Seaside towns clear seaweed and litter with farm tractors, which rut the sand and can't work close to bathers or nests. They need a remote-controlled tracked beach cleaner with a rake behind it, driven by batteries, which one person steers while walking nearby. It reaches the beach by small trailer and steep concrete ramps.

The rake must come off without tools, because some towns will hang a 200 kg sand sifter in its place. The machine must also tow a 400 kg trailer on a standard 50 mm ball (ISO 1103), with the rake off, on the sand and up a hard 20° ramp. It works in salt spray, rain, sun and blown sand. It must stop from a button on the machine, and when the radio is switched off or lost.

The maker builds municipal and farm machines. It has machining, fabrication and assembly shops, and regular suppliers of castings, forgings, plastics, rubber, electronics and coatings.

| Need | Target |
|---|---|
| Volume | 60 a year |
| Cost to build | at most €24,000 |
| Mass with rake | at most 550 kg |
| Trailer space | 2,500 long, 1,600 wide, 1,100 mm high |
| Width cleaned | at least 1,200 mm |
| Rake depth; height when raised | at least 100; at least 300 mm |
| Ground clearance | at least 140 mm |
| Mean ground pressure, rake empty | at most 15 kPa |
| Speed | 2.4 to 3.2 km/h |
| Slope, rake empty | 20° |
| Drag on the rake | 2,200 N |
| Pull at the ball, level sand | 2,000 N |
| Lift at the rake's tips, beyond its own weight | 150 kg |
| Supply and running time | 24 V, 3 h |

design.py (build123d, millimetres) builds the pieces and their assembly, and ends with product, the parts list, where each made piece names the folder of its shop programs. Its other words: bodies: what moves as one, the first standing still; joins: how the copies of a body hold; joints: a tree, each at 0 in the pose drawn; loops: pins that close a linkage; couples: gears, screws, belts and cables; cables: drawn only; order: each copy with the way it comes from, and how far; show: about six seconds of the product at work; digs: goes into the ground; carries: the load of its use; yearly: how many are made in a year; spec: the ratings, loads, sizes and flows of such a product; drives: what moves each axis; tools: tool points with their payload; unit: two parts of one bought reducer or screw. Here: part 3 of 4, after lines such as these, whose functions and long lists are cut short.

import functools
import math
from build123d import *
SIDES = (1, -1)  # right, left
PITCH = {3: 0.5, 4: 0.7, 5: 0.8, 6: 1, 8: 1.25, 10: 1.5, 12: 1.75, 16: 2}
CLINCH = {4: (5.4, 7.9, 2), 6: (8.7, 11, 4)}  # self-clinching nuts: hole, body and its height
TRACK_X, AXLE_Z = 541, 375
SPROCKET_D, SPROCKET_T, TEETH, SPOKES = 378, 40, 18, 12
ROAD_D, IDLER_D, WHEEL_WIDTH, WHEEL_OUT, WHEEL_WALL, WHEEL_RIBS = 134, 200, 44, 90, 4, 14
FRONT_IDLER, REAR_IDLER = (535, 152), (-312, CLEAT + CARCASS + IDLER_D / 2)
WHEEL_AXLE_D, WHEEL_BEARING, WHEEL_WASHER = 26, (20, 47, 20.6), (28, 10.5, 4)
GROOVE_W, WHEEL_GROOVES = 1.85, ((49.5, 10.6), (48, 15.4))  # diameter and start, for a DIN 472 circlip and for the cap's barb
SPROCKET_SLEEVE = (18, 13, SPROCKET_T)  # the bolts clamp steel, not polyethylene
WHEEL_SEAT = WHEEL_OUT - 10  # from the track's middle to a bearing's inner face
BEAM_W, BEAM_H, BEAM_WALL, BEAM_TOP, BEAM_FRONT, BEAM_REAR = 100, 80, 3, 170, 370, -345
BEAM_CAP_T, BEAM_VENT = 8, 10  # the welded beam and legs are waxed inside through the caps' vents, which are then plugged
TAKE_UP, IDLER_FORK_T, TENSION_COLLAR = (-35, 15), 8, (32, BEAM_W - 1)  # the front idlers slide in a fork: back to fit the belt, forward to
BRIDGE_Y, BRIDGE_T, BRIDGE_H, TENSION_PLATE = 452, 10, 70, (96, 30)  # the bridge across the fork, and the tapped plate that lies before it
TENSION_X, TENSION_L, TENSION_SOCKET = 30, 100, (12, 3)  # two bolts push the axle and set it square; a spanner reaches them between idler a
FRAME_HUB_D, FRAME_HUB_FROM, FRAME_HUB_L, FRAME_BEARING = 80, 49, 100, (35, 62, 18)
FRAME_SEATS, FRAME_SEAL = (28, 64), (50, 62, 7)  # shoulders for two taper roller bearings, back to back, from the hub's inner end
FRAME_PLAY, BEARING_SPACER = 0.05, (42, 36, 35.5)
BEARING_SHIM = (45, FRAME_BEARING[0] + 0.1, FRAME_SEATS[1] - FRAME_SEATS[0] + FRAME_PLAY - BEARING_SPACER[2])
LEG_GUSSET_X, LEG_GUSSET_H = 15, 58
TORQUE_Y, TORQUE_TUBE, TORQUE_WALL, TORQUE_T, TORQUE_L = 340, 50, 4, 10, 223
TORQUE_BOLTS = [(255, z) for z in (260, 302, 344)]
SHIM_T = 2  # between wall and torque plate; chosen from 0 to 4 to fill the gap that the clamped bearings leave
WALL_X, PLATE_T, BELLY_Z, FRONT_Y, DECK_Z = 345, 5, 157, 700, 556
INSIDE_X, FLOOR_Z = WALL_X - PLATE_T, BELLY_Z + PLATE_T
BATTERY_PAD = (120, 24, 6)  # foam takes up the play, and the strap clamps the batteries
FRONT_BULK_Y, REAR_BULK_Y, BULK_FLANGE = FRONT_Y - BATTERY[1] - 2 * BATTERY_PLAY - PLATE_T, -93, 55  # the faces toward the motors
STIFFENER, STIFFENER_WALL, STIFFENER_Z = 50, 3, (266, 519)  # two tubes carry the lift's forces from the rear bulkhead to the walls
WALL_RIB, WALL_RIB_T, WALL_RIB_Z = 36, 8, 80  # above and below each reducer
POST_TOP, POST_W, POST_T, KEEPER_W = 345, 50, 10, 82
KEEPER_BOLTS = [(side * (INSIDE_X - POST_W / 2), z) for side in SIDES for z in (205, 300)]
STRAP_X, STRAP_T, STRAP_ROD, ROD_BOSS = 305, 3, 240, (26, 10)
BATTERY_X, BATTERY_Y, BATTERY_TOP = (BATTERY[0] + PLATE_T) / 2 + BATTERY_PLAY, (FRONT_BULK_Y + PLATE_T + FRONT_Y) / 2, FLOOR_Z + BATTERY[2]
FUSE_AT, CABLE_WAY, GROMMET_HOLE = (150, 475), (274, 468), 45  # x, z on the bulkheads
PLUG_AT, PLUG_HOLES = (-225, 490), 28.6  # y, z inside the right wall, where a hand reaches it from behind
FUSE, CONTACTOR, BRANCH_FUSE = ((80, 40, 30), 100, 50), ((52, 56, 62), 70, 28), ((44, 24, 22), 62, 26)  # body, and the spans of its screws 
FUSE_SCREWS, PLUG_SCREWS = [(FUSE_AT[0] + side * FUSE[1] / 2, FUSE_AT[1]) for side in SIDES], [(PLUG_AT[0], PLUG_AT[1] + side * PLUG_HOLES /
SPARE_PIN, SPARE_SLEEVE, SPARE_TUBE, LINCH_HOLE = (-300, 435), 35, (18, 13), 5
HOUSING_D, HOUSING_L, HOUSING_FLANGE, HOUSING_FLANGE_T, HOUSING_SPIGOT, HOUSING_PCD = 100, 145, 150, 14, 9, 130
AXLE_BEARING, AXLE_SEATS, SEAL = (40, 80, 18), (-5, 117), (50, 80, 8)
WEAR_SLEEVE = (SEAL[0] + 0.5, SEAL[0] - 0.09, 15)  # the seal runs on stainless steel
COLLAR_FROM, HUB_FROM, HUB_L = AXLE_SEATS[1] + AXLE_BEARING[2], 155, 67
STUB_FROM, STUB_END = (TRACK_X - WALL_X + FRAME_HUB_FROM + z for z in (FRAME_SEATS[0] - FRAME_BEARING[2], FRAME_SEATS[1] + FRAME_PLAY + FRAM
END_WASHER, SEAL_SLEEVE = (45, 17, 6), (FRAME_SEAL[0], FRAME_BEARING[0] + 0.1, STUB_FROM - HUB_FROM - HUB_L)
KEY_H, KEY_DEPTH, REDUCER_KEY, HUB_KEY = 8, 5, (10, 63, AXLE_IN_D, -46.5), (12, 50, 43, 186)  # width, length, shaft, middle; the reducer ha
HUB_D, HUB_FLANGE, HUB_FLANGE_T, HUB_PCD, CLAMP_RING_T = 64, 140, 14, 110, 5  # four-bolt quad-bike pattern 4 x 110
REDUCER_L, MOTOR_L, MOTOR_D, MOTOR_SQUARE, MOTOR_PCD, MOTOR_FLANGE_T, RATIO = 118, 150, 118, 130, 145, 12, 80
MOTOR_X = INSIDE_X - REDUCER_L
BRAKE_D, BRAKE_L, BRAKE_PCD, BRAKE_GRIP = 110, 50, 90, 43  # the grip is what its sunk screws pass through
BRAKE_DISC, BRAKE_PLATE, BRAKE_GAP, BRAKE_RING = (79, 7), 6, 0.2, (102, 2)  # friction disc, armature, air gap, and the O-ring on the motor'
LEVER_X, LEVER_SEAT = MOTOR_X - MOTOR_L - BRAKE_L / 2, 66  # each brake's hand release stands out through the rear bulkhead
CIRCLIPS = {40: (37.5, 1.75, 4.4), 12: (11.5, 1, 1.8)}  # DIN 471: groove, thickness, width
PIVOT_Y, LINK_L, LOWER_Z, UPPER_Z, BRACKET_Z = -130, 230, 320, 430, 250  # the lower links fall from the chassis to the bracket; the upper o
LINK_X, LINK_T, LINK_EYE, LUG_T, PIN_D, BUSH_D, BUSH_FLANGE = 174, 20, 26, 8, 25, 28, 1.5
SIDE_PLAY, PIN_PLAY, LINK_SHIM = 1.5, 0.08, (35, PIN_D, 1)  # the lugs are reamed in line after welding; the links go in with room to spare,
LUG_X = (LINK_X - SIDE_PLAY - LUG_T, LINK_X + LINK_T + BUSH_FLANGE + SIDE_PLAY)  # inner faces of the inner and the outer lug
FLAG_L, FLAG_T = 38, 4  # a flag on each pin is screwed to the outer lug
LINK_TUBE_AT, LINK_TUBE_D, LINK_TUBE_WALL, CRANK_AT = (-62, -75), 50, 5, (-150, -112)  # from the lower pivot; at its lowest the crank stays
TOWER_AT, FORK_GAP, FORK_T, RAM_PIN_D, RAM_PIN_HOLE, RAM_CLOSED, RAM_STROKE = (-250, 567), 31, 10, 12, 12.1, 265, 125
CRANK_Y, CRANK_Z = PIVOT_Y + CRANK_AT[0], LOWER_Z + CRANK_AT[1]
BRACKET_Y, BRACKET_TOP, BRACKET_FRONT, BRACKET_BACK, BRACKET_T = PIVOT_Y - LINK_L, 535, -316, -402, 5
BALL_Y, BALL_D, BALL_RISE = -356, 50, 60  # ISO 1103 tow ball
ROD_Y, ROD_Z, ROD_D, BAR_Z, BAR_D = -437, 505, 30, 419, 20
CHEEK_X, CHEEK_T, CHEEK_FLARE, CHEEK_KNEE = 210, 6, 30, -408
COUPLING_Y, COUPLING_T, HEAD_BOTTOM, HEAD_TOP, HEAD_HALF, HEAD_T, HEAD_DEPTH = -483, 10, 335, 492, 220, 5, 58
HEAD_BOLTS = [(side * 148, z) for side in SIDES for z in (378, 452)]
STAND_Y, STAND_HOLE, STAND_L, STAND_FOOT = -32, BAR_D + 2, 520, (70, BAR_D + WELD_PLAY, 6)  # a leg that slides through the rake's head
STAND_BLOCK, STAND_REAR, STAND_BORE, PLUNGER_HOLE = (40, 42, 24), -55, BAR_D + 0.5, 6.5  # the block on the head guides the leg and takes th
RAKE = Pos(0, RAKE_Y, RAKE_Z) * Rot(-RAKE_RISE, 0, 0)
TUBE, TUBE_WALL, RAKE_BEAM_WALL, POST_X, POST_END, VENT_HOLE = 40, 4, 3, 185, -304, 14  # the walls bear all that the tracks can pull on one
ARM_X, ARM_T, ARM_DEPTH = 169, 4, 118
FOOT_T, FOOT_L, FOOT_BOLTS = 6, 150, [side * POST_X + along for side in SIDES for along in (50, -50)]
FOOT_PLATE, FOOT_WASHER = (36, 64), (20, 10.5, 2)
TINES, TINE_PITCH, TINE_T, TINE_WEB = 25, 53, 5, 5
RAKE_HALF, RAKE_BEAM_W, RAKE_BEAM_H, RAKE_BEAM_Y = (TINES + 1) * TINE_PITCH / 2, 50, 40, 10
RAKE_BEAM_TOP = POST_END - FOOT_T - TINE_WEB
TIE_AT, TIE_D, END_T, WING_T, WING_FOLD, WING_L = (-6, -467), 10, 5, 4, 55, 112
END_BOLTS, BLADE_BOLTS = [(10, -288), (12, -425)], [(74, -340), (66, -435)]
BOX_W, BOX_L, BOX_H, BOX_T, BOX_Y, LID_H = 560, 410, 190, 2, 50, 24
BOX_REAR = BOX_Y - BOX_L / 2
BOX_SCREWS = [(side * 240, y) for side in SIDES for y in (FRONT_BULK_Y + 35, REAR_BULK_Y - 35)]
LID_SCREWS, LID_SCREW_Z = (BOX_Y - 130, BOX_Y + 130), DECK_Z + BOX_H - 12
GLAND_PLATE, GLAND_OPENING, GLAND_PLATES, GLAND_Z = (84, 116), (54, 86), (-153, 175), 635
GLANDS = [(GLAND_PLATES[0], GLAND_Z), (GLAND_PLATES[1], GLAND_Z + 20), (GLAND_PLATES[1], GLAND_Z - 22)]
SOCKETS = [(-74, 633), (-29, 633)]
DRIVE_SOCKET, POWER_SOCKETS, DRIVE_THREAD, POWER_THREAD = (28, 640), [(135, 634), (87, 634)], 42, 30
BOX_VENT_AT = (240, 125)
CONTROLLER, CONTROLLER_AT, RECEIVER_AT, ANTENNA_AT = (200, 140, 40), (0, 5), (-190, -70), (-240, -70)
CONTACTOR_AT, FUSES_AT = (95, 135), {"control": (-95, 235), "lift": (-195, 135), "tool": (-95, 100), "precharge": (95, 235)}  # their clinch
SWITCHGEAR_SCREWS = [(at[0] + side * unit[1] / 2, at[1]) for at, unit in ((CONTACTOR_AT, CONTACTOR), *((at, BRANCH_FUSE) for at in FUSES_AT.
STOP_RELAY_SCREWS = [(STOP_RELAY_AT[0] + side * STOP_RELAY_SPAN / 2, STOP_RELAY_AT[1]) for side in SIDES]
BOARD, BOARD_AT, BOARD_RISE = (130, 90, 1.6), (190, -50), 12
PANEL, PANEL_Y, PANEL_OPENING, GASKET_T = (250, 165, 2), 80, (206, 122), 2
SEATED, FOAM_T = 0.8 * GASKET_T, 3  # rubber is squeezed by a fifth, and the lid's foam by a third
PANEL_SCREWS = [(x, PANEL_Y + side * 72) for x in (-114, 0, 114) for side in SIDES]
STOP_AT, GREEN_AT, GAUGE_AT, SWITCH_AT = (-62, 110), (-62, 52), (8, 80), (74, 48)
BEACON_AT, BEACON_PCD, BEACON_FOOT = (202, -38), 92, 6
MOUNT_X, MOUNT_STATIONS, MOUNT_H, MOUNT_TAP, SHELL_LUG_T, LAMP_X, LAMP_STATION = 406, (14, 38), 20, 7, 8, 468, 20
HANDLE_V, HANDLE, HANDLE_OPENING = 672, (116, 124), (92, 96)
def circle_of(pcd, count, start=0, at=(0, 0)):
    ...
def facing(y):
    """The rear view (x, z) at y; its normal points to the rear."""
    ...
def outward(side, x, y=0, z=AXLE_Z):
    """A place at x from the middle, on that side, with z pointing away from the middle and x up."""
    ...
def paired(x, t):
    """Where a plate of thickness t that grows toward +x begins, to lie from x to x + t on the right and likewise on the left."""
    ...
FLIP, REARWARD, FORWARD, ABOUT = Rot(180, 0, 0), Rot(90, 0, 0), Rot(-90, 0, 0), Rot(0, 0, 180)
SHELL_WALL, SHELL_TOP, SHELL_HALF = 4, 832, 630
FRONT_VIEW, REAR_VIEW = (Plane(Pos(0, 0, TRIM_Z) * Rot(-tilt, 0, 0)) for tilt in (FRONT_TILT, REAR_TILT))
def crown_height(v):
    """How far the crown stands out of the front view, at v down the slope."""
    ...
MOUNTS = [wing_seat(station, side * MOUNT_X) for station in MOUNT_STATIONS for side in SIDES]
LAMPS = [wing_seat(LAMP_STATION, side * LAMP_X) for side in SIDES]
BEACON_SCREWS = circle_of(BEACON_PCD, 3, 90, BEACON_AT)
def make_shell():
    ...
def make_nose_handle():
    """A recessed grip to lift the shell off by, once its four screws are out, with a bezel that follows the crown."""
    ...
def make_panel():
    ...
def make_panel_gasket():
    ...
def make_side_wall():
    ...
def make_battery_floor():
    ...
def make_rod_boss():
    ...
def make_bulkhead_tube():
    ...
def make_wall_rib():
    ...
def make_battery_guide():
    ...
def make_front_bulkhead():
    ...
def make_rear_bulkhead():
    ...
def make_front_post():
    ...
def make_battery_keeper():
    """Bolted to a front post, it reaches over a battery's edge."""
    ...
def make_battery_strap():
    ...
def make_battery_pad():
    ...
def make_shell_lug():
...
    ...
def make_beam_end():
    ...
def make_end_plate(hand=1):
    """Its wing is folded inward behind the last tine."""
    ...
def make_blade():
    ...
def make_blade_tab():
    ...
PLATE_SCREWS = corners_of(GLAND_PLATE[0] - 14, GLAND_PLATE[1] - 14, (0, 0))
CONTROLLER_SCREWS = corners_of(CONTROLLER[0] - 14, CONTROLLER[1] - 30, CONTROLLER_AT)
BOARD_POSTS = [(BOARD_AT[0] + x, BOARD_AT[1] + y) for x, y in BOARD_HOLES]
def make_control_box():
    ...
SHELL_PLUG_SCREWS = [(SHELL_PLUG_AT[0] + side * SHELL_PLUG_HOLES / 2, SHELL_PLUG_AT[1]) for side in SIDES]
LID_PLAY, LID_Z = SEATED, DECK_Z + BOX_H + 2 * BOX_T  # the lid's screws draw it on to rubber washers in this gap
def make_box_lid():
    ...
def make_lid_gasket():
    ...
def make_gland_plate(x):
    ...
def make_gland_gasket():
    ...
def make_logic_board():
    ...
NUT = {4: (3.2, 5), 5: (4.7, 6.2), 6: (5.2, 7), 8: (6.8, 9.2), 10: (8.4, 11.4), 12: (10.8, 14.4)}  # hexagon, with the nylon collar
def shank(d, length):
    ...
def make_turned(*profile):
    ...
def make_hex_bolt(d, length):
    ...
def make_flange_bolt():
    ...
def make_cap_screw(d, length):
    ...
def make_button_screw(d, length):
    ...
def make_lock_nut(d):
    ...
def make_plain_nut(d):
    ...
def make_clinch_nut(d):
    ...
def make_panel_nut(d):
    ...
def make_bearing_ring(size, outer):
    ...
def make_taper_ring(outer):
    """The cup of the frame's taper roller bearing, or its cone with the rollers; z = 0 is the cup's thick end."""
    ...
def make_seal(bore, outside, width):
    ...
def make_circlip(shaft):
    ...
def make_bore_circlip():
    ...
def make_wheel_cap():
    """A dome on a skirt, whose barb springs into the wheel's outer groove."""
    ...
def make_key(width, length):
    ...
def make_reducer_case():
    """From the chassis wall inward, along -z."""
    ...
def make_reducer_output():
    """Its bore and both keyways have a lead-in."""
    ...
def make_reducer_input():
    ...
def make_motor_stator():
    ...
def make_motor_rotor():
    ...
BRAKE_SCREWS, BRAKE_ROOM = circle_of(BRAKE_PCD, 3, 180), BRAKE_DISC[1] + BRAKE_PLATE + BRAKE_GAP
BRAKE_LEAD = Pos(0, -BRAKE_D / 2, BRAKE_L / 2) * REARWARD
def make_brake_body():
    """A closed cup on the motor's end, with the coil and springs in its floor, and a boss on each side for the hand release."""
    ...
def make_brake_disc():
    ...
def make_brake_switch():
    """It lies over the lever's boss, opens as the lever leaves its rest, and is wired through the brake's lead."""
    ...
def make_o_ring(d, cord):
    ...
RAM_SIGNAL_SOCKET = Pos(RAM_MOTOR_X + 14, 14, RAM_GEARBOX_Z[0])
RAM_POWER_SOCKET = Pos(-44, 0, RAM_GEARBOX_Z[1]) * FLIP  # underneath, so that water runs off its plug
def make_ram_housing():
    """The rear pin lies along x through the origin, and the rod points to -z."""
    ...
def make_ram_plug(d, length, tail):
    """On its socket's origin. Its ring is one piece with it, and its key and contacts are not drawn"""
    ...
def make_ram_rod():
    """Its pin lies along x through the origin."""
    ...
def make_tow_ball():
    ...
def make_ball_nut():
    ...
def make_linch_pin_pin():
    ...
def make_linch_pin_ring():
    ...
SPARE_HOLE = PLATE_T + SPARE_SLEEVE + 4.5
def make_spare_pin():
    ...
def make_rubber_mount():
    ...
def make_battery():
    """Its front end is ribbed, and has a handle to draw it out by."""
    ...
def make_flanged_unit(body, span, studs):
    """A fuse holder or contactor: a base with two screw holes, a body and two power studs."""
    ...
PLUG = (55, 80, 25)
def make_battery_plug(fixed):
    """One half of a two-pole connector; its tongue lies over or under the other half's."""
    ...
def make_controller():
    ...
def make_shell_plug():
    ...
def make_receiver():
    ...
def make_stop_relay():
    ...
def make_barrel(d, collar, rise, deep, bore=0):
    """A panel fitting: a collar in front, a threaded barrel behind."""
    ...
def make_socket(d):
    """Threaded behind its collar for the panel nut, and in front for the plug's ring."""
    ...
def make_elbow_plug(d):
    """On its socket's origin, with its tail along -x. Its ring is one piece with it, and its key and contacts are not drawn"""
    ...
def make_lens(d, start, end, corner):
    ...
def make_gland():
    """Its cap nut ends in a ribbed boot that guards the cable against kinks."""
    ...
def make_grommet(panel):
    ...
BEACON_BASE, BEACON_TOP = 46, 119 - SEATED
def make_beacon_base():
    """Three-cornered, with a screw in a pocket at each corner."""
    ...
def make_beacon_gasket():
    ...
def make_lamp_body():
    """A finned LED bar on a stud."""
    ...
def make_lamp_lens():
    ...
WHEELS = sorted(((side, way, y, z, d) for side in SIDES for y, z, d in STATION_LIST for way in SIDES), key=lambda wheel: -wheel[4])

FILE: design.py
WHEEL_PLACES = [Pos(side * TRACK_X, 0, 0) * outward(way, WHEEL_OUT, y, z) for side, way, y, z, d in WHEELS]
IDLERS = sum(wheel[4] == IDLER_D for wheel in WHEELS)
BEARING_IN, BEARING_OUT = Pos(0, 0, WHEEL_SEAT - WHEEL_OUT), Pos(0, 0, WHEEL_SEAT - WHEEL_OUT + WHEEL_BEARING[2])
AXLES, TRACKS = [outward(side, WALL_X) for side in SIDES], [Pos(side * TRACK_X, 0, 0) for side in SIDES]
REDUCERS, MOTORS = [outward(side, INSIDE_X) for side in SIDES], [outward(side, MOTOR_X) for side in SIDES]
BRAKES = [motor * Pos(0, 0, -MOTOR_L) * FLIP * Rot(0, 0, 90) for motor in MOTORS]
SPROCKETS, FRAME_HUBS = [outward(side, TRACK_X - SPROCKET_T / 2) for side in SIDES], [outward(side, TRACK_X + FRAME_HUB_FROM) for side in SIDES]
LOWER_PIVOT, UPPER_PIVOT = Pos(0, PIVOT_Y, LOWER_Z), Pos(0, PIVOT_Y, UPPER_Z)
PIVOTS = [(side, y, z) for y, low in ((PIVOT_Y, LOWER_Z), (BRACKET_Y, BRACKET_Z)) for z in (low, UPPER_Z) for side in SIDES]
FLAGS = [outward(side, LUG_X[1] + LUG_T + FLAG_T, y, z) * Rot(0, 0, 180 * (z == UPPER_Z)) for side, y, z in PIVOTS]
RAM_LEAN = Rot(math.degrees(math.atan2(CRANK_Y - TOWER_AT[0], TOWER_AT[1] - CRANK_Z)), 0, 0)
RAM_PINS = [outward(1, 0, *at) for at in (TOWER_AT, (CRANK_Y, CRANK_Z))]
RAM_POWER, RAM_SIGNAL = (Pos(0, *TOWER_AT) * RAM_LEAN * socket for socket in (RAM_POWER_SOCKET, RAM_SIGNAL_SOCKET))
RAM_POWER_L, RAM_SIGNAL_L = 44, 34  # of their plugs
FRAME_CUPS, FRAME_CONES = ([hub * seat for hub in FRAME_HUBS for seat in (Pos(0, 0, FRAME_SEATS[0]) * FLIP, Pos(0, 0, FRAME_SEATS[1] + play))] for play in (0, FRAME_PLAY))
TENSIONERS = [track * Pos(side * TENSION_X, 0, FRONT_IDLER[1]) for track in TRACKS for side in SIDES]
LOCKING_BAR, SPARE = outward(1, CHEEK_X + CHEEK_T + 0.3, ROD_Y, BAR_Z), outward(1, WALL_X, *SPARE_PIN)
STAND = Pos(0, COUPLING_Y + STAND_Y, HEAD_BOTTOM - 2 - STAND_FOOT[2])  # stowed
LINCH_PINS = [Pos(x, y, z) * Rot(0, 0, 90) for x, y, z in ((CHEEK_X + CHEEK_T + 0.3 - BAR_HOLE, ROD_Y, BAR_Z + BAR_D / 2), (WALL_X - SPARE_HOLE, SPARE_PIN[0], SPARE_PIN[1] + 6))]
END_X = RAKE_HALF + END_T
RAKE_BOLTS = [RAKE * outward(side, END_X + WING_T, *at) for side in SIDES for at in END_BOLTS + BLADE_BOLTS]
BULKHEAD = Plane((0, FRONT_BULK_Y + PLATE_T, 0), x_dir=(-1, 0, 0), z_dir=(0, 1, 0)).location
# Pads on the guides, on the bulkhead and on the keepers.
PAD_Z = FLOOR_Z + 15
BATTERY_PADS = [*(Plane((side * (BATTERY_X + way * (BATTERY_X - PLATE_T / 2)), BATTERY_Y, PAD_Z), x_dir=(0, 1, 0), z_dir=(-side * way, 0, 0)).location for side in SIDES for way in SIDES),
                *(Pos(side * BATTERY_X, FRONT_BULK_Y + PLATE_T, PAD_Z) * FORWARD for side in SIDES),
                *(Pos(side * (INSIDE_X - KEEPER_W + BATTERY_PAD[1] / 2), FRONT_Y, (POST_TOP + FLOOR_Z) / 2) * REARWARD * Rot(0, 0, 90) for side in SIDES)]
BOX_FLOOR, BOX_BACK = Pos(0, 0, DECK_Z + BOX_T), facing(BOX_REAR).location
PANEL_TOP = SHELL_TOP + SEATED + PANEL[2]
UNDER_SHELL = Pos(0, 0, -SHELL_WALL) * FLIP
UNDER_BEACON = [Pos(*at, SHELL_TOP - 0.1 * (at[1] < BEACON_AT[1])) * UNDER_SHELL for at in BEACON_SCREWS]  # the crown begins to fall under the rear pair
BEACON_WASHER, LAMP_WASHER, RED_WASHER = (15, 5.3, 1.2), (24, 8.4, 2), (22, 8.4, 1.6)


def on_bulkhead(at, rise=0):
    return BULKHEAD * Pos(-at[0], at[1], rise)


def on_panel(at):
    return Pos(*at, PANEL_TOP)


def copies(piece, places):
    return [place * piece for place in places]


def under(places, depth):
    """The far side of what is fitted at these places, for their nuts."""
    return [place * Pos(0, 0, -depth) * FLIP for place in places]


HEAD_BOLT_PLACES = [Pos(x, COUPLING_Y - HEAD_T, z) * REARWARD for x, z in HEAD_BOLTS]
TORQUE_BOLT_PLACES = [outward(side, WALL_X + SHIM_T + TORQUE_T, *at) for side in SIDES for at in TORQUE_BOLTS]
FOOT_BOLT_PLACES, ARM_BOLT_PLACE = [RAKE * Pos(x, RAKE_BEAM_Y, POST_END) for x in FOOT_BOLTS], RAKE * Pos(*ARM_BOLT, 0)
PANEL_SCREW_PLACES, GLAND_PLACES = [on_panel(at) for at in PANEL_SCREWS], [BOX_BACK * Pos(*at, SEATED + BOX_T) for at in GLANDS]
SOCKET_PLACES, BOX_VENT = [BOX_BACK * Pos(*at, 0) for at in SOCKETS], Pos(*BOX_VENT_AT, DECK_Z) * FLIP
DRIVE_PLUGS, POWER_PLUGS = [outward(side, BOX_W / 2, *DRIVE_SOCKET) for side in SIDES], [outward(1, BOX_W / 2, *at) for at in POWER_SOCKETS]
BEACON, ANTENNA = Pos(*BEACON_AT, SHELL_TOP + SEATED), Pos(*ANTENNA_AT, LID_Z)
SOCKET, PLUG_SEAT = Plane((INSIDE_X, *PLUG_AT), x_dir=(0, 0, -1), z_dir=(-1, 0, 0)).location, INSIDE_X - PLUG[2]
FUSE_SCREW_PLACES, PLUG_SCREW_PLACES = [on_bulkhead(at, 6) for at in FUSE_SCREWS], [outward(-1, -PLUG_SEAT, *at) for at in PLUG_SCREWS]
SWITCHGEAR_PLACES, MOUNT_FEET = [BOX_FLOOR * Pos(*at, 6) for at in SWITCHGEAR_SCREWS], [seat * Pos(0, 0, -SHELL_WALL - MOUNT_H) for seat in MOUNTS]
# The M4 screws of gland plates, controller, lid, shell plug and stop relay, and how much each clamps before its clinch nut.
BOX_FIXINGS = [
    *((BOX_BACK * Pos(x + u, GLAND_Z + v, SEATED + BOX_T), SEATED + 2 * BOX_T) for x in GLAND_PLATES for u, v in PLATE_SCREWS), *((BOX_FLOOR * Pos(*at, 4), 4 + BOX_T) for at in CONTROLLER_SCREWS),
    *((outward(side, BOX_W / 2 + LID_PLAY + BOX_T, y, LID_SCREW_Z), 2 * BOX_T + LID_PLAY) for side in SIDES for y in LID_SCREWS), *((Pos(*at, LID_Z + 4), 4 + BOX_T) for at in SHELL_PLUG_SCREWS),
    *((BOX_FLOOR * Pos(*at, 4), 4 + BOX_T) for at in STOP_RELAY_SCREWS)]

if __name__ == "__main__":
    assembly = Compound(children=[
        Pos(0, 0, BELLY_Z) * make_battery_floor(),  # Battery floor-1
        *copies(make_side_wall(), [Pos(x, 0, 0) for x in paired(INSIDE_X, PLATE_T)]),  # Side wall
        Pos(0, FRONT_BULK_Y, 0) * make_front_bulkhead(),  # Front bulkhead-1
        Pos(0, REAR_BULK_Y, 0) * make_rear_bulkhead(),  # Rear bulkhead-1
        *copies(make_bulkhead_tube(), [Pos(0, REAR_BULK_Y + STIFFENER / 2, z) for z in STIFFENER_Z]),  # Bulkhead tube
        *copies(make_wall_rib(), [Pos(x, 0, AXLE_Z + way * WALL_RIB_Z) for x in paired(INSIDE_X - WALL_RIB, WALL_RIB) for way in SIDES]),  # Wall rib
        *copies(make_rod_boss(), [Pos(side * STRAP_X, BATTERY_Y, FLOOR_Z) for side in SIDES]),  # Rod boss
        *copies(make_battery_guide(), [Pos(2 * k * BATTERY_X - PLATE_T / 2, BATTERY_Y, FLOOR_Z) for k in (1, 0, -1)]),  # Battery guide
        *copies(make_front_post(), [Pos(side * (INSIDE_X - POST_W / 2), FRONT_Y, 0) for side in SIDES]),  # Front post
        *copies(make_shell_lug(), [foot * Rot(0, 0, 180 * (k % 2)) for k, foot in enumerate(MOUNT_FEET)]),  # Shell lug
        *copies(make_pivot_lug(), [Pos(x, PIVOT_Y, 0) for lug in LUG_X for x in paired(lug, LUG_T)]),  # Pivot lug
        *copies(make_tower(), [Pos(x, 0, 0) for x in paired(FORK_GAP / 2, FORK_T)]),  # Tower
        outward(1, INSIDE_X - SPARE_SLEEVE, *SPARE_PIN) * make_pin_sleeve(),  # Pin sleeve-1
        SPARE * make_spare_pin(),  # Spare pin-1
        *copies(make_battery_keeper(), [Pos(side * (INSIDE_X - POST_W / 2), FRONT_Y + PLATE_T / 2, 0) * Rot(0, 0, 90 - 90 * side) for side in SIDES]),  # Battery keeper
        *copies(make_hex_bolt(10, 16), [Pos(x, FRONT_Y + PLATE_T, z) * FORWARD for x, z in KEEPER_BOLTS]),  # Bolt M10x16
        *copies(make_battery(), [Pos(side * BATTERY_X, BATTERY_Y, FLOOR_Z) for side in SIDES]),  # Battery
        *copies(make_battery_pad(), BATTERY_PADS),  # Battery pad
        Pos(0, BATTERY_Y, BATTERY_TOP) * make_battery_strap(),  # Battery strap-1
        *copies(make_turned(*shank(8, STRAP_ROD), (0, 0)), [Pos(side * STRAP_X, BATTERY_Y, FLOOR_Z + STRAP_ROD) for side in SIDES]),  # Strap rod
        on_bulkhead(FUSE_AT) * make_flanged_unit(*FUSE),  # Main fuse-1
        SOCKET * make_battery_plug(True),  # Battery socket-1
        SOCKET * Pos(0, 0.75 * PLUG[1], PLUG[2]) * FLIP * make_battery_plug(False),  # Battery plug-1
        *copies(make_cap_screw(6, 20), FUSE_SCREW_PLACES),  # Screw M6x20
        *copies(make_cap_screw(6, 40), PLUG_SCREW_PLACES),  # Screw M6x40
        *copies(make_lock_nut(6), under(FUSE_SCREW_PLACES, 6 + PLATE_T) + under(PLUG_SCREW_PLACES, PLUG[2] + PLATE_T)),  # Nut M6
        *copies(make_grommet(PLATE_T), [on_bulkhead(CABLE_WAY), Pos(CABLE_WAY[0], REAR_BULK_Y - PLATE_T, CABLE_WAY[1]) * REARWARD]),  # Bulkhead grommet

        *copies(make_reducer_case(), REDUCERS),  # Reducer case
        *copies(make_reducer_output(), REDUCERS),  # Reducer output
        *copies(make_reducer_input(), REDUCERS),  # Reducer input
        *copies(make_motor_stator(), MOTORS),  # Motor stator
        *copies(make_motor_rotor(), MOTORS),  # Motor rotor
        *copies(make_brake_body(), BRAKES),  # Brake body
        *copies(make_spacer(BRAKE_DISC[0] + 1.6, 31, BRAKE_PLATE), [brake * Pos(0, 0, BRAKE_DISC[1]) for brake in BRAKES]),  # Brake plate
        *copies(make_brake_disc(), BRAKES),  # Brake disc
        *copies(make_turned((0, 0), (6, 0), (6, 8, 2), (3, 8), (3, 14), (0, 14)), [brake * BRAKE_LEAD for brake in BRAKES]),  # Brake leads
        *copies(make_o_ring(*BRAKE_RING), [brake * Pos(0, 0, 0.39 * BRAKE_RING[1]) for brake in BRAKES]),  # Brake seal
        *copies(make_brake_switch(), [Pos(side * LEVER_X, 0, AXLE_Z) for side in SIDES]),  # Brake switch
        *copies(make_turned(*shank(8, 10), (5, 0), (5, 70), (11, 74), (11, 100, 8), (0, 100)), [Pos(side * LEVER_X, -LEVER_SEAT, AXLE_Z) * REARWARD for side in SIDES]),  # Brake lever
        *copies(make_cap_screw(8, 25), [motor * Pos(*at, -MOTOR_FLANGE_T) * FLIP for motor in MOTORS for at in circle_of(MOTOR_PCD, 4, 45)]),  # Screw M8x25
        *copies(make_cap_screw(5, 50), [motor * Pos(*at, -MOTOR_L - BRAKE_GRIP) * FLIP for motor in MOTORS for at in BRAKE_SCREWS]),  # Screw M5x50
        *copies(make_cap_screw(8, 20), [axle * Pos(*at, 0) for axle in AXLES for at in CLOCKING]),  # Screw M8x20
        *copies(make_axle_housing(), AXLES),  # Axle housing
        *copies(make_cap_screw(10, 35), [axle * Pos(*at, HOUSING_FLANGE_T) for axle in AXLES for at in circle_of(HOUSING_PCD, 6)]),  # Screw M10x35

        *copies(make_bearing_ring(AXLE_BEARING, True), [axle * Pos(0, 0, z) for axle in AXLES for z in AXLE_SEATS]),  # Axle bearing outer
        *copies(make_bearing_ring(AXLE_BEARING, False), [axle * Pos(0, 0, z) for axle in AXLES for z in AXLE_SEATS]),  # Axle bearing inner
        *copies(make_seal(*SEAL), [axle * Pos(0, 0, HOUSING_L - SEAL[2] - 1) for axle in AXLES]),  # Shaft seal
        *copies(make_spacer(*WEAR_SLEEVE), [axle * Pos(0, 0, COLLAR_FROM + 1) for axle in AXLES]),  # Wear sleeve
        *copies(make_axle(), AXLES),  # Axle
        *copies(make_circlip(40), [axle * Pos(0, 0, AXLE_GROOVE + 0.05) for axle in AXLES]),  # Axle circlip
        *copies(make_key(*REDUCER_KEY[:2]), [axle * turn * Pos(REDUCER_KEY[2] / 2 - KEY_DEPTH, 0, REDUCER_KEY[3]) for axle in AXLES for turn in (Rot(), ABOUT)]),  # Reducer key
        *copies(make_key(*HUB_KEY[:2]), [axle * Pos(HUB_KEY[2] / 2 - KEY_DEPTH, 0, HUB_KEY[3]) for axle in AXLES]),  # Hub key
        *copies(make_hub(), [axle * Pos(0, 0, HUB_FROM) for axle in AXLES]),  # Hub
        *copies(make_seal_sleeve(), [axle * Pos(0, 0, HUB_FROM + HUB_L) for axle in AXLES]),  # Seal sleeve
        *copies(make_sprocket(), SPROCKETS),  # Sprocket
        *copies(make_spacer(*SPROCKET_SLEEVE), [sprocket * Pos(*at, 0) for sprocket in SPROCKETS for at in circle_of(HUB_PCD, 4)]),  # Sprocket sleeve
        *copies(make_clamp_ring(), [sprocket * Pos(0, 0, SPROCKET_T) for sprocket in SPROCKETS]),  # Clamp ring
        *copies(make_hex_bolt(12, 60), [sprocket * Pos(*at, SPROCKET_T + CLAMP_RING_T) for sprocket in SPROCKETS for at in circle_of(HUB_PCD, 4)]),  # Bolt M12x60

        *copies(make_track_beam(), TRACKS),  # Track beam
        *copies(make_beam_cap(), [track * Pos(0, y, 0) for track in TRACKS for y in (BEAM_FRONT, BEAM_REAR - BEAM_CAP_T)]),  # Beam cap
        *copies(make_turned((0, -7), (BEAM_VENT / 2 + 0.04, -7), (BEAM_VENT / 2 + 0.04, 0), (7, 0), (7, 1.5), (0, 1.5)), [track * Pos(0, y, BEAM_Z) * turn for track in TRACKS for y, turn in ((BEAM_FRONT + BEAM_CAP_T, FORWARD), (BEAM_REAR - BEAM_CAP_T, REARWARD))]),  # Beam plug
        *copies(make_idler_fork(), [track * Pos(x, 0, 0) for track in TRACKS for x in paired(BEAM_W / 2, IDLER_FORK_T)]),  # Idler fork
        *copies(make_tension_bridge(), [track * Pos(0, BRIDGE_Y, FRONT_IDLER[1]) for track in TRACKS]),  # Tension bridge
        *copies(make_wheel_axle(), [track * outward(1, 0, *at) for track in TRACKS for at in FIXED_AXLES]),  # Wheel axle
        *copies(make_leg(1), [track * Pos(0, 0, AXLE_Z) * turn for track, turn in zip(TRACKS, (Rot(), ABOUT))]),  # Leg A
        *copies(make_leg(-1), [track * Pos(0, 0, AXLE_Z) * turn for track, turn in zip(TRACKS, (Rot(), ABOUT))]),  # Leg B
        *copies(make_frame_hub(), FRAME_HUBS),  # Frame hub
        *copies(make_leg_gusset(), [Pos(x, 0, BEAM_TOP) for x in paired(TRACK_X + LEG_GUSSET_X, PLATE_T)]),  # Leg gusset
        *copies(make_torque_arm(), [outward(side, WALL_X + SHIM_T + TORQUE_T, TORQUE_Y, BEAM_TOP + TORQUE_TUBE / 2) for side in SIDES]),  # Torque arm
        *copies(make_torque_plate(), [Pos(x, 0, 0) for x in paired(WALL_X + SHIM_T, TORQUE_T)]),  # Torque plate
        *copies(make_torque_shim(), [Pos(x, 0, 0) for x in paired(WALL_X, SHIM_T)]),  # Torque shim
        *copies(make_taper_ring(True), FRAME_CUPS),  # Frame bearing outer
        *copies(make_taper_ring(False), FRAME_CONES),  # Frame bearing inner
        *copies(make_seal(*FRAME_SEAL), [hub * Pos(0, 0, FRAME_SEAL[2] + 1) * FLIP for hub in FRAME_HUBS]),  # Frame seal
        *copies(make_spacer(*BEARING_SPACER), [hub * Pos(0, 0, FRAME_SEATS[0]) for hub in FRAME_HUBS]),  # Bearing spacer
        *copies(make_spacer(*BEARING_SHIM), [hub * Pos(0, 0, FRAME_SEATS[0] + BEARING_SPACER[2]) for hub in FRAME_HUBS]),  # Bearing shim
        *copies(make_spacer(*END_WASHER), [axle * Pos(0, 0, STUB_END) for axle in AXLES]),  # End washer
        *copies(make_hex_bolt(16, 40), [axle * Pos(0, 0, STUB_END + END_WASHER[2]) for axle in AXLES]),  # Bolt M16x40
        *copies(make_turned((0, 1), (0, 3), (26, 3, 4), (FRAME_BEARING[1] / 2 + 0.15, -1), (FRAME_BEARING[1] / 2 + 0.15, -7), (FRAME_BEARING[1] / 2 - 2, -7), (FRAME_BEARING[1] / 2 - 2, -2), (25, 1)), [hub * Pos(0, 0, FRAME_HUB_L) for hub in FRAME_HUBS]),  # Hub cover
        *copies(make_hex_bolt(12, 35), TORQUE_BOLT_PLACES + HEAD_BOLT_PLACES),  # Bolt M12x35
        *copies(make_lock_nut(12), under(TORQUE_BOLT_PLACES, TORQUE_T + SHIM_T + PLATE_T) + under(HEAD_BOLT_PLACES, HEAD_T + COUPLING_T)),  # Nut M12
        *copies(make_tension_axle(), [track * outward(1, 0, *FRONT_IDLER) for track in TRACKS]),  # Tension axle
        *copies(make_tension_plate(), [track * Pos(0, BRIDGE_Y + BRIDGE_T, FRONT_IDLER[1]) for track in TRACKS]),  # Tension plate
        *copies(make_hex_bolt(10, TENSION_L), [place * Pos(0, FRONT_IDLER[0] - TENSION_SEAT - TENSION_L, 0) * REARWARD for place in TENSIONERS]),  # Tension bolt
        *copies(make_plain_nut(10), [place * Pos(0, BRIDGE_Y, 0) * REARWARD for place in TENSIONERS]),  # Tension nut
        *copies(make_wheel(IDLER_D), WHEEL_PLACES[:IDLERS]),  # Idler
        *copies(make_wheel(ROAD_D), WHEEL_PLACES[IDLERS:]),  # Road wheel
        *copies(make_bearing_ring(WHEEL_BEARING, True), [wheel * BEARING_IN for wheel in WHEEL_PLACES]),  # Wheel bearing outer
        *copies(make_bearing_ring(WHEEL_BEARING, False), [wheel * BEARING_IN for wheel in WHEEL_PLACES]),  # Wheel bearing inner
        *copies(make_spacer(*WHEEL_WASHER), [wheel * BEARING_OUT for wheel in WHEEL_PLACES]),  # Wheel washer
        *copies(make_flange_bolt(), [*(wheel * BEARING_OUT * Pos(0, 0, WHEEL_WASHER[2]) for wheel in WHEEL_PLACES), outward(-1, TOP_ROD_HALF, ROD_Y, ROD_Z)]),  # Flange bolt
        *copies(make_bore_circlip(), [wheel * Pos(0, 0, WHEEL_GROOVES[0][1] + 0.05) for wheel in WHEEL_PLACES]),  # Wheel circlip
        *copies(make_wheel_cap(), [wheel * Pos(0, 0, WHEEL_WIDTH / 2 - 2) for wheel in WHEEL_PLACES]),  # Wheel cap
        *copies(make_belt(), TRACKS),  # Belt

        *copies(make_lower_link(), [LOWER_PIVOT * Pos(x, 0, 0) for x in paired(LINK_X, LINK_T)]),  # Lower link
        LOWER_PIVOT * outward(1, -LINK_TUBE[2] / 2, *LINK_TUBE_AT) * make_spacer(*LINK_TUBE),  # Link tube-1
        *copies(make_turned((0, 2), (0, 4), (LINK_TUBE_D / 2, 4, 2), (LINK_TUBE_D / 2, 0), (LINK_TUBE[1] / 2 + 0.04, 0), (LINK_TUBE[1] / 2 + 0.04, -14), (17, -14), (17, 2)), [LOWER_PIVOT * outward(side, LINK_TUBE[2] / 2, *LINK_TUBE_AT) for side in SIDES]),  # Tube plug
        *copies(make_crank(), [LOWER_PIVOT * Pos(x, 0, 0) for x in paired(FORK_GAP / 2, FORK_T)]),  # Crank
        *copies(make_upper_link(), [UPPER_PIVOT * Pos(x, 0, 0) for x in paired(LINK_X, LINK_T)]),  # Upper link
        *copies(make_turned((PIN_D / 2 + 0.03, -LINK_T), (BUSH_D / 2 + 0.03, -LINK_T), (BUSH_D / 2 + 0.03, 0), (17.5, 0), (17.5, BUSH_FLANGE), (PIN_D / 2 + 0.03, BUSH_FLANGE)), [outward(side, LINK_X + LINK_T, y, z) for side, y, z in PIVOTS]),  # Link bush
        *copies(make_spacer(*LINK_SHIM), [outward(side, x, y, z) for side, y, z in PIVOTS for x in (LUG_X[0] + LUG_T, LUG_X[1] - LINK_SHIM[2])]),  # Link shim
        *copies(make_link_pin(), FLAGS),  # Link pin
        *copies(make_pin_flag(), FLAGS),  # Pin flag
        *copies(make_cap_screw(8, 12), [flag * Pos(FLAG_L, 0, 0) for flag in FLAGS]),  # Flag screw
        Pos(0, *TOWER_AT) * RAM_LEAN * make_ram_housing(),  # Actuator housing-1
        Pos(0, CRANK_Y, CRANK_Z) * RAM_LEAN * make_ram_rod(),  # Actuator rod-1
        RAM_POWER * make_ram_plug(20, RAM_POWER_L, 18),  # Actuator plug-1
        RAM_SIGNAL * make_ram_plug(12, RAM_SIGNAL_L, 10),  # Signal plug-1
        *copies(make_actuator_pin(), RAM_PINS),  # Actuator pin
        *copies(make_circlip(RAM_PIN_D), [pin * Pos(0, 0, z + 0.05) for pin in RAM_PINS for z in RAM_PIN_GROOVES]),  # Actuator circlip
        Pos() * make_bracket_beam(),  # Bracket beam-1
        *copies(make_bracket_cheek(), [Pos(x, 0, 0) for x in paired(LUG_X[1], LUG_T)]),  # Bracket cheek
        *copies(make_bracket_lug(), [Pos(x, 0, 0) for x in paired(LUG_X[0], LUG_T)]),  # Bracket lug
        Pos(0, BALL_Y, BRACKET_TOP) * make_tow_ball(),  # Tow ball-1
        Pos(0, BALL_Y, BRACKET_TOP - BRACKET_T) * FLIP * make_ball_nut(),  # Tow ball nut-1
        LOCKING_BAR * make_locking_bar(),  # Locking bar-1
        LOCKING_BAR * make_bar_head(),  # Bar head-1
        *copies(make_linch_pin_pin(), LINCH_PINS),  # Linch pin
        *copies(make_linch_pin_ring(), LINCH_PINS),  # Linch pin ring

        Pos(0, COUPLING_Y, 0) * make_coupling_plate(),  # Coupling plate-1
        Pos() * make_ball_cover(),  # Ball cover-1
        STAND * make_stand_leg(),  # Stand leg-1
        STAND * make_spacer(*STAND_FOOT),  # Stand foot-1
        Pos(0, COUPLING_Y, HEAD_TOP) * make_stand_block(),  # Stand block-1
        Pos(0, COUPLING_Y + STAND_REAR, HEAD_TOP + STAND_BLOCK[2] / 2) * REARWARD * make_turned((0, -20), (2.5, -20), (3, -19.5), (3, -12), (6, -12), (6, 0), (9, 0), (9, 8), (5, 8), (5, 14), (12.5, 14), (12.5, 28, 4), (0, 28)),  # Stand plunger-1
        Pos(CHEEK_X, 0, 0) * make_tool_cheek(1),  # Right tool cheek-1
        Pos(-CHEEK_X, 0, 0) * make_tool_cheek(-1),  # Left tool cheek-1
        outward(-1, 0, ROD_Y, ROD_Z) * make_top_rod(),  # Top rod-1
        Pos(0, COUPLING_Y, 0) * make_rake_head(),  # Rake head-1
        RAKE * make_rake_arm(1),  # Right rake arm-1
        RAKE * make_rake_arm(-1),  # Left rake arm-1
        *copies(make_head_rib(), [Pos(side * (ARM_X + ARM_T), COUPLING_Y - HEAD_T, z) * Rot(0, 90 - 90 * side, 0) for side in SIDES for z in (385, 435)]),  # Head rib
        RAKE * Pos(0, TUBE / 2, -TUBE / 2) * make_cross_tube(),  # Cross tube-1
        *copies(make_tube_end(), [RAKE * Pos(x, TUBE / 2, -TUBE / 2) for x in paired(POST_X + TUBE / 2 - TUBE_WALL, TUBE_WALL)]),  # Tube end
        *copies(make_rake_post(), [RAKE * Pos(side * POST_X, TUBE / 2, POST_END) for side in SIDES]),  # Rake post
        *copies(make_gusset(), [RAKE * Pos(side * (POST_X - TUBE / 2), TUBE / 4, -TUBE) * Rot(0, 0, 90 + 90 * side) for side in SIDES]),  # Gusset
        *copies(make_foot(), [RAKE * Pos(side * POST_X, 0, POST_END) for side in SIDES]),  # Foot
        RAKE * Pos(0, *RAKE_BEAM_AT) * make_rake_beam(),  # Rake beam-1
        *copies(make_tine(), [RAKE * Pos((k - TINES // 2) * TINE_PITCH, 0, 0) for k in range(TINES)]),  # Tine
        RAKE * Pos(0, *TIE_AT) * make_tie_rod(),  # Tie rod-1
        *copies(make_spacer(*FOOT_SLEEVE), [RAKE * Pos(x, RAKE_BEAM_Y, RAKE_BEAM_TOP - RAKE_BEAM_H) for x in FOOT_BOLTS]),  # Foot sleeve
        *copies(make_beam_end(), [RAKE * Pos(x, 0, 0) for x in paired(RAKE_HALF, END_T)]),  # Beam end
        RAKE * Pos(END_X, 0, 0) * make_end_plate(1),  # Right end plate-1
        RAKE * Pos(-END_X, 0, 0) * make_end_plate(-1),  # Left end plate-1
        RAKE * make_blade(),  # Levelling blade-1
        *copies(make_blade_tab(), [RAKE * Pos(x, 0, 0) for x in paired(RAKE_HALF, END_T)]),  # Blade tab
        *copies(make_hex_bolt(10, 25), RAKE_BOLTS),  # Bolt M10x25
        ARM_BOLT_PLACE * make_hex_bolt(10, 20),  # Bolt M10x20-1
        *copies(make_spacer(*FOOT_WASHER), FOOT_BOLT_PLACES),  # Washer M10
        *copies(make_hex_bolt(10, 80), [place * Pos(0, 0, FOOT_WASHER[2]) for place in FOOT_BOLT_PLACES]),  # Bolt M10x80
        *copies(make_foot_plate(), [RAKE * Pos(x, RAKE_BEAM_Y, RAKE_BEAM_TOP - RAKE_BEAM_H) for x in FOOT_BOLTS]),  # Foot plate
        *copies(make_lock_nut(10), under(RAKE_BOLTS, WING_T + END_T) + under([ARM_BOLT_PLACE], ARM_T) + under(FOOT_BOLT_PLACES, 2 * FOOT_T + TINE_WEB + RAKE_BEAM_H)),  # Nut M10

        Pos(0, BOX_Y, DECK_Z) * make_control_box(),  # Control box-1
        Pos(0, BOX_Y, LID_Z) * FLIP * make_box_lid(),  # Box lid-1
        BOX_BACK * Pos(GLAND_PLATES[0], GLAND_Z, SEATED) * make_gland_plate(GLAND_PLATES[0]),  # Left gland plate-1
        BOX_BACK * Pos(GLAND_PLATES[1], GLAND_Z, SEATED) * make_gland_plate(GLAND_PLATES[1]),  # Right gland plate-1
        *copies(make_gland_gasket(), [BOX_BACK * Pos(x, GLAND_Z, 0) for x in GLAND_PLATES]),  # Gland gasket
        *copies(make_button_screw(4, 8), [place for place, grip in BOX_FIXINGS]),  # Screw M4x8
        *copies(make_clinch_nut(4), [under([place], grip)[0] for place, grip in BOX_FIXINGS]),  # Clinch nut M4
        *copies(make_cap_screw(5, 8), [BOX_FLOOR * Pos(*at, 0) for at in BOX_SCREWS]),  # Screw M5x8
        *copies(make_spacer(12, 4.3, GASKET_T), [outward(side, BOX_W / 2, y, LID_SCREW_Z) for side in SIDES for y in LID_SCREWS]),  # Lid washer
        Pos(0, BOX_Y, LID_Z - BOX_T) * make_lid_gasket(),  # Lid gasket-1
        ANTENNA * make_barrel(16, 28, 45, 12),  # Antenna-1
        BOX_FLOOR * Pos(*CONTACTOR_AT, 0) * make_flanged_unit(*CONTACTOR),  # Contactor-1
        BOX_FLOOR * Pos(*FUSES_AT["control"], 0) * make_flanged_unit(*BRANCH_FUSE),  # Control fuse-1
        BOX_FLOOR * Pos(*FUSES_AT["lift"], 0) * make_flanged_unit(*BRANCH_FUSE),  # Lift fuse-1
        BOX_FLOOR * Pos(*FUSES_AT["tool"], 0) * make_flanged_unit(*BRANCH_FUSE),  # Tool fuse-1
        BOX_FLOOR * Pos(*FUSES_AT["precharge"], 0) * make_flanged_unit(*BRANCH_FUSE),  # Precharge fuse-1
        *copies(make_cap_screw(6, 12), SWITCHGEAR_PLACES),  # Screw M6x12
        *copies(make_clinch_nut(6), under(SWITCHGEAR_PLACES, 6 + BOX_T)),  # Clinch nut M6
        Pos(0, 0, LID_Z) * make_shell_plug(),  # Shell plug-1
        *copies(make_gland(), GLAND_PLACES),  # Cable gland
        *copies(make_panel_nut(20), under(GLAND_PLACES, BOX_T)),  # Gland nut
        SOCKET_PLACES[0] * make_barrel(22, 33, 14, 22),  # Tool socket-1
        SOCKET_PLACES[1] * make_barrel(16, 24, 12, 18),  # Service socket-1
        *copies(make_panel_nut(16), under([SOCKET_PLACES[1], ANTENNA], BOX_T)),  # Panel nut M16
        *copies(make_socket(DRIVE_THREAD), DRIVE_PLUGS),  # Drive socket
        *copies(make_elbow_plug(DRIVE_THREAD), DRIVE_PLUGS),  # Drive plug
        *copies(make_panel_nut(DRIVE_THREAD), under(DRIVE_PLUGS, BOX_T)),  # Panel nut M42
        *copies(make_socket(POWER_THREAD), POWER_PLUGS),  # Power socket
        *copies(make_elbow_plug(POWER_THREAD), POWER_PLUGS),  # Power plug
        *copies(make_panel_nut(POWER_THREAD), under(POWER_PLUGS, BOX_T)),  # Panel nut M30
        BOX_VENT * make_barrel(12, 17, 6, 10),  # Box vent-1
        under([BOX_VENT], BOX_T)[0] * make_panel_nut(12),  # Panel nut M12-1
        BOX_FLOOR * make_controller(),  # Motor controller-1
        BOX_FLOOR * Pos(*RECEIVER_AT, 0) * make_receiver(),  # Radio receiver-1
        BOX_FLOOR * make_stop_relay(),  # Stop relay-1
        *copies(make_spacer(4.2, 3, BOARD_RISE), [Pos(*at, DECK_Z) for at in BOARD_POSTS]),  # Standoff
        Pos(*BOARD_AT, DECK_Z + BOARD_RISE) * make_logic_board(),  # Logic board-1
        *copies(make_cap_screw(3, 8), [Pos(*at, DECK_Z + BOARD_RISE + BOARD[2]) for at in BOARD_POSTS]),  # Screw M3x8

        Pos() * make_shell(),  # Shell-1
        *copies(make_rubber_mount(), MOUNT_FEET),  # Rubber mount
        *copies(make_spacer(*RED_WASHER), MOUNTS),  # Red washer
        *copies(make_button_screw(8, 12), [seat * Pos(0, 0, RED_WASHER[2]) for seat in MOUNTS]),  # Screw M8x12
        FRONT_VIEW.location * Pos(0, HANDLE_V, crown_height(HANDLE_V)) * make_nose_handle(),  # Nose handle-1
        Pos(0, 0, SHELL_TOP) * make_panel_gasket(),  # Panel gasket-1
        Pos(0, 0, SHELL_TOP + SEATED) * make_panel(),  # Control plate-1
        *copies(make_button_screw(4, 16), PANEL_SCREW_PLACES),  # Screw M4x16
        *copies(make_lock_nut(4), under(PANEL_SCREW_PLACES, PANEL_TOP - SHELL_TOP + SHELL_WALL)),  # Nut M4
        on_panel(STOP_AT) * make_barrel(22, 29.5, 11, 47),  # Stop button body-1
        on_panel(STOP_AT) * make_turned((0, 11), (12, 11), (12, 18), (20, 22), (20, 30, 5), (0, 30)),  # Stop button head-1
        on_panel(GREEN_AT) * make_barrel(22, 29, 5, 42),  # Power lamp body-1
        on_panel(GREEN_AT) * make_lens(27, 5, 14, 4),  # Power lamp lens-1
        on_panel(SWITCH_AT) * make_barrel(22, 29, 5, 42),  # Light switch body-1
        on_panel(SWITCH_AT) * make_lens(27, 5, 14, 3),  # Light switch cap-1
        on_panel(GAUGE_AT) * make_barrel(52, 60, 14, 40),  # Battery gauge-1
        on_panel(GAUGE_AT) * make_lens(42, 14, 15, 0),  # Gauge glass-1
        under([on_panel(GAUGE_AT)], PANEL[2])[0] * make_panel_nut(52),  # Gauge nut-1
        *copies(make_panel_nut(22), under([on_panel(at) for at in (STOP_AT, GREEN_AT, SWITCH_AT)], PANEL[2]) + under(SOCKET_PLACES[:1], BOX_T)),  # Panel nut M22
        Pos(*BEACON_AT, SHELL_TOP) * make_beacon_gasket(),  # Beacon gasket-1
        BEACON * make_beacon_base(),  # Beacon base-1
        BEACON * make_turned((0, BEACON_BASE), (38, BEACON_BASE), (38, BEACON_BASE + 7, 2), (35, BEACON_BASE + 7), (28, BEACON_TOP, 16), (0, BEACON_TOP)),  # Beacon dome-1
        *copies(make_button_screw(5, 25), [Pos(*at, SHELL_TOP + SEATED + BEACON_FOOT) for at in BEACON_SCREWS]),  # Screw M5x25
        *copies(make_lock_nut(5), [seat * Pos(0, 0, BEACON_WASHER[2]) for seat in UNDER_BEACON]),  # Nut M5
        *copies(make_spacer(*BEACON_WASHER), UNDER_BEACON),  # Beacon washer
        *copies(make_lamp_body(), LAMPS),  # Wing lamp body
        *copies(make_lamp_lens(), LAMPS),  # Wing lamp lens
        *copies(make_spacer(24, 8.4, GASKET_T), LAMPS),  # Rubber washer
        *copies(make_spacer(*LAMP_WASHER), [lamp * UNDER_SHELL for lamp in LAMPS]),  # Lamp washer
        *copies(make_lock_nut(8), [*(lamp * UNDER_SHELL * Pos(0, 0, LAMP_WASHER[2]) for lamp in LAMPS), *(Pos(side * STRAP_X, BATTERY_Y, BATTERY_TOP + STRAP_T) for side in SIDES), *under(MOUNT_FEET, SHELL_LUG_T)]),  # Nut M8
    ])


# ---------------------------------------------------------------- product
def of(piece, *numbers):
    return [f"{piece}-{k}" for k in numbers]


def run(piece, first, last=None):
    """Copies first to last, or all up to first."""
    return of(piece, *(range(first, last + 1) if last else range(1, first + 1)))


def half(piece, k, each=1):
    """The copies of one side: k is 0 for the right and 1 for the left."""
    return run(piece, k * each + 1, (k + 1) * each)


def joined(how, firsts, seconds):
    firsts, seconds = ([v] if isinstance(v, str) else v for v in (firsts, seconds))
    return [[a, b, how] for a in firsts for b in seconds]


def in_pairs(how, firsts, seconds):
    return [[a, b, how] for a, b in zip(firsts, seconds, strict=True)]


def put(names, way=None, travel=60):
    names = [names] if isinstance(names, str) else names
    return {"put": names, "from": list(way), "travel": travel} if way else {"put": names}


def group(name, *steps):
    return {"group": name, "steps": list(steps)}


def way_of(place, sign=1):
    return tuple(sign * v for v in Plane(place).z_dir)


def point_of(place, *at):
    return tuple((place * Pos(*at)).position)


def male(d, start, end, pitch=None, at=(0, 0)):
    return {"male": True, "d": d, "pitch": pitch or PITCH[d], "from": [*at, start], "to": [*at, end]}


def female(d, start, end, pitch=None, at=(0, 0)):
    return {**male(d, start, end, pitch, at), "male": False}


def made(material, finish, *names, **more):
    return {name: {"folder": name.lower().replace(" ", "_"), "material": material, "finish": finish, **more} for name in names}


def bought(name, material, finish, grams, *threads, **more):
    return {"bought": name, "material": material, "finish": finish, "grams": grams, **({"threads": list(threads)} if threads else {}), **more}


def bearing(piece, name, grams):
    return {f"{piece} {part}": bought(name, "bearing steel 100Cr6", "steel", round(grams * share)) for part, share in (("outer", 0.68), ("inner", 0.32))}


S235, S355, BLACK, ZINC, GALVANISED, GREY = "mild steel S235", "structural steel S355", "black paint", "zinc steel", "#a9b2b5 hot-dip zinc steel", "#b8bbbc paint"
REDUCER = "planetary reducer 80:1, 150 mm, 500 N m rated and 1000 peak, hollow output 38 with two keyways, sealed"
MOTOR = "permanent-magnet dc motor 24 V 1200 W 3000 rpm, 3.8 N m at 62 A, IP65, with temperature switch, terminal box and two cable glands"
BRAKE = "spring-applied brake 8 N m, 24 V, bore 14, 110 x 50, enclosed IP66, with latching hand release and its microswitch"
RAM = f"electric linear actuator 24 V, 12000 N, 9 mm/s at 20 A, stroke {RAM_STROKE}, self-locking, with adjustable end switches, driver with load signal, two sealed sockets and rod wiper"
TAPER_BEARING = "taper roller bearing 32007 X, 35 x 62 x 18, packed with grease"
STOP, POWER_LAMP = "emergency stop button 22 mm, 40 mm head, pull release, 2 NC", "signal lamp 22 mm, LED, 24 V, green"
LIGHT_SWITCH, GAUGE = "latching push button 22 mm, red, 24 V 5 A", "battery discharge gauge 24 V, 52 mm"
FLASHER, WING_LAMP, LINCH = "LED beacon 24 V 6 W, amber, three-screw base", "LED work light bar 24 V 18 W, 156 mm, IP67", "linch pin 4.5 x 42, shaft up to 25, DIN 11023"
CONNECTORS = (("Drive", DRIVE_THREAD, "2 poles of 125 A and 6 of 10 A", "16 to 20"), ("Power", POWER_THREAD, "1 pole of 300 A", "11 to 15"))  # and the cable that the plug's gland seals on

PIECES = {
    **made(S235, BLACK, "Battery floor", "Rod boss", "Front bulkhead", "Rear bulkhead", "Bulkhead tube", "Wall rib", "Battery guide", "Front post", "Shell lug", "Pivot lug", "Pin sleeve", "Battery keeper", "Battery strap"),
    **made(S355, BLACK, "Side wall", "Tower", "Track beam", "Idler fork", "Tension bridge", "Wheel axle", "Frame hub", "Torque arm", "Torque plate", "Lower link", "Link tube", "Crank", "Upper link", "Bracket beam", "Bracket cheek"),
    **made(S235, BLACK, "Beam cap", "Leg A", "Leg B", "Leg gusset", "Bracket lug", "Clamp ring"),
    **made("aluminium 6061-T6", "black anodised aluminium", "Axle housing"),
    **made("alloy steel 42CrMo4", ZINC, "Axle", "Tension axle", "Actuator pin"),  # bought quenched and tempered
    **made("stainless steel 304", "stainless steel", "Seal sleeve"),
    **made("steel C45", ZINC, "Hub"),
    **made(S355, ZINC, "Link pin", "Locking bar", "Stand leg", "Bearing spacer", "Tension plate"),
    **made(S235, ZINC, "Torque shim", "Sprocket sleeve", "Bar head", "Stand foot", "Pin flag"),
    **made("HDPE", "#26282b plastic", "Sprocket"),
    **made("PA6-GF30", "#34383d plastic", "Idler", "Road wheel"),
    **made(S235, GALVANISED, "Top rod", "Ball cover", "Stand block", "Head rib", "Gusset", "Tube end", "Foot plate", "Tie rod", "Foot sleeve", "Beam end", "Right end plate", "Left end plate", "Levelling blade", "Blade tab"),
    **made(S355, GALVANISED, "Coupling plate", "Right tool cheek", "Left tool cheek", "Rake head", "Right rake arm", "Left rake arm", "Cross tube", "Rake post", "Foot", "Rake beam", "Tine"),
    **made("steel DC01", GREY, "Control box", "Box lid"),
    **made("aluminium 5052-H32", "anodised aluminium", "Left gland plate", "Right gland plate", "Control plate"),
    **made("FR4", "green", "Logic board"),
    **made("ASA", "white plastic", "Shell"),
    **made("PA12", "black plastic", "Nose handle"),
    **made("rubber EPDM", "black rubber", "Panel gasket", "Beacon gasket", "Gland gasket"),
    **made("foam", "black rubber", "Lid gasket", "Battery pad"),
    **{f"Bolt M{size}": {"bought": f"ISO4017 M{size}"} for size in ("16x40", "12x60", "12x35", "10x16", "10x20", "10x25", "10x80")},
    **{f"Screw M{size}": {"bought": f"ISO4762 M{size}"} for size in ("10x35", "8x25", "8x20", "6x12", "6x20", "6x40", "5x8", "5x50", "3x8")},
    **{f"Screw M{size}": {"bought": f"ISO7380 M{size}"} for size in ("8x12", "5x25", "4x16", "4x8")},
    **{f"Nut M{d}": {"bought": f"ISO10511 M{d}"} for d in NUT},
    **{name: bought(f"panel nut M{d} x 1.5", "PA6", "black plastic", 3, female(d, 0, 5, 1.5)) for name, d in (("Gland nut", 20), ("Gauge nut", 52), *((f"Panel nut M{d}", d) for d in (12, 16, 22, POWER_THREAD, DRIVE_THREAD)))},
    **{f"Clinch nut M{d}": {"bought": f"CLINCH M{d}"} for d in CLINCH},
    "Washer M10": {"bought": "ISO7089 M10"},
    "Flag screw": {"bought": "ISO4762 M8x12"},
    "Tension bolt": bought(f"hex screw ISO 4017 M10 x {TENSION_L}, stainless A4-80", "stainless steel 316", "stainless steel", 62, male(10, 0, -TENSION_L)),
    "Tension nut": bought("hex nut ISO 4032 M10, stainless A4", "stainless steel 316", "stainless steel", 10, female(10, 0, NUT[10][0])),
    "Strap rod": {"bought": f"ROD M8x{STRAP_ROD}"},
    "Standoff": {"bought": f"STANDOFF M3x{BOARD_RISE}"},
    "Flange bolt": bought("hex flange bolt M10 x 20, class 8.8, zinc plated, DIN 6921", "steel", ZINC, 28, male(10, 0, -20)),
    "End washer": bought("thick washer DIN 6340 M16, 17 x 45 x 6, hardened", "steel", ZINC, 64),
    "Wheel washer": bought("thick washer DIN 6340 M10, 10.5 x 28 x 4, hardened", "steel", ZINC, 16),
    "Red washer": bought("finishing washer M8, 8.4 x 22 x 1.6, red anodised", "aluminium", "#8c2f3c anodised aluminium", 1.4),
    "Rubber washer": bought("sealing washer M8, 8.4 x 24 x 2", "rubber EPDM", "black rubber", 1),
    "Lid washer": bought("sealing washer M4, 4.3 x 12 x 2, self-adhesive", "rubber EPDM", "black rubber", 0.3),
    "Beacon washer": bought("large washer ISO 7093 M5, 5.3 x 15 x 1.2", "steel", ZINC, 1.5),
    "Lamp washer": bought("large washer ISO 7093 M8, 8.4 x 24 x 2", "steel", ZINC, 6),
    "Spare pin": bought("clevis pin 12 x 60, 5 mm cross hole, zinc-plated", "steel", ZINC, 62),
    "Stand plunger": bought("spring plunger M12 with pull knob, 6 mm pin, 8 mm stroke, stainless", "stainless steel", "stainless steel", 80, male(12, 0, -12)),  # drawn as one piece
    "Linch pin": bought(LINCH, "mild steel", ZINC, 8.2),
    "Linch pin ring": bought(LINCH, "spring steel", ZINC, 3.3, flexible=True),
    "Rubber mount": bought("rubber buffer mount 30 x 20 M8, stud 20 mm and tapped hole", "rubber", "black rubber", 44, male(8, 0, -20), female(8, MOUNT_H, MOUNT_H - MOUNT_TAP)),
    **{name: bought(f"shaft circlip DIN 471 {d} x {CIRCLIPS[d][1]}", "spring steel", "blackened steel", grams, flexible=True) for name, d, grams in (("Axle circlip", 40, 6), ("Actuator circlip", 12, 0.5))},
    "Wheel circlip": bought("bore circlip DIN 472 47 x 1.75, groove 49.5 x 1.85", "spring steel", "blackened steel", 6.5, flexible=True),
    **{name: bought(f"parallel key DIN 6885 A {key[0]} x {KEY_H} x {key[1]}", "steel C45", "steel", 36) for name, key in (("Reducer key", REDUCER_KEY), ("Hub key", HUB_KEY))},
    **bearing("Axle bearing", "ball bearing 6208-2RS C3, 40 x 80 x 18", 370),
    "Frame bearing outer": bought(TAPER_BEARING, "bearing steel 100Cr6", "steel", 80),
    "Frame bearing inner": bought(TAPER_BEARING, "bearing steel 100Cr6", "steel", 150),
    **bearing("Wheel bearing", "double-row ball bearing 3204-2RS C3, 20 x 47 x 20.6", 160),
    "Shaft seal": bought("radial shaft seal 50 x 80 x 8, with dust lip", "rubber NBR", "black rubber", 35),
    "Frame seal": bought("radial shaft seal 50 x 62 x 7, with dust lip", "rubber NBR", "black rubber", 12),
    "Wear sleeve": bought("wear sleeve for a seal on a 50 shaft, 0.3 x 15, stainless, ground", "stainless steel", "stainless steel", 6),
    "Beam plug": bought("sealing plug for a 10 hole", "LDPE", "black plastic", 0.7),  # drawn as pressed in, without its ribs
    "Link bush": bought("flanged plain bush 25 x 28 x 21.5, flange 35, plastic", "PA6", "dark grey plastic", 5),
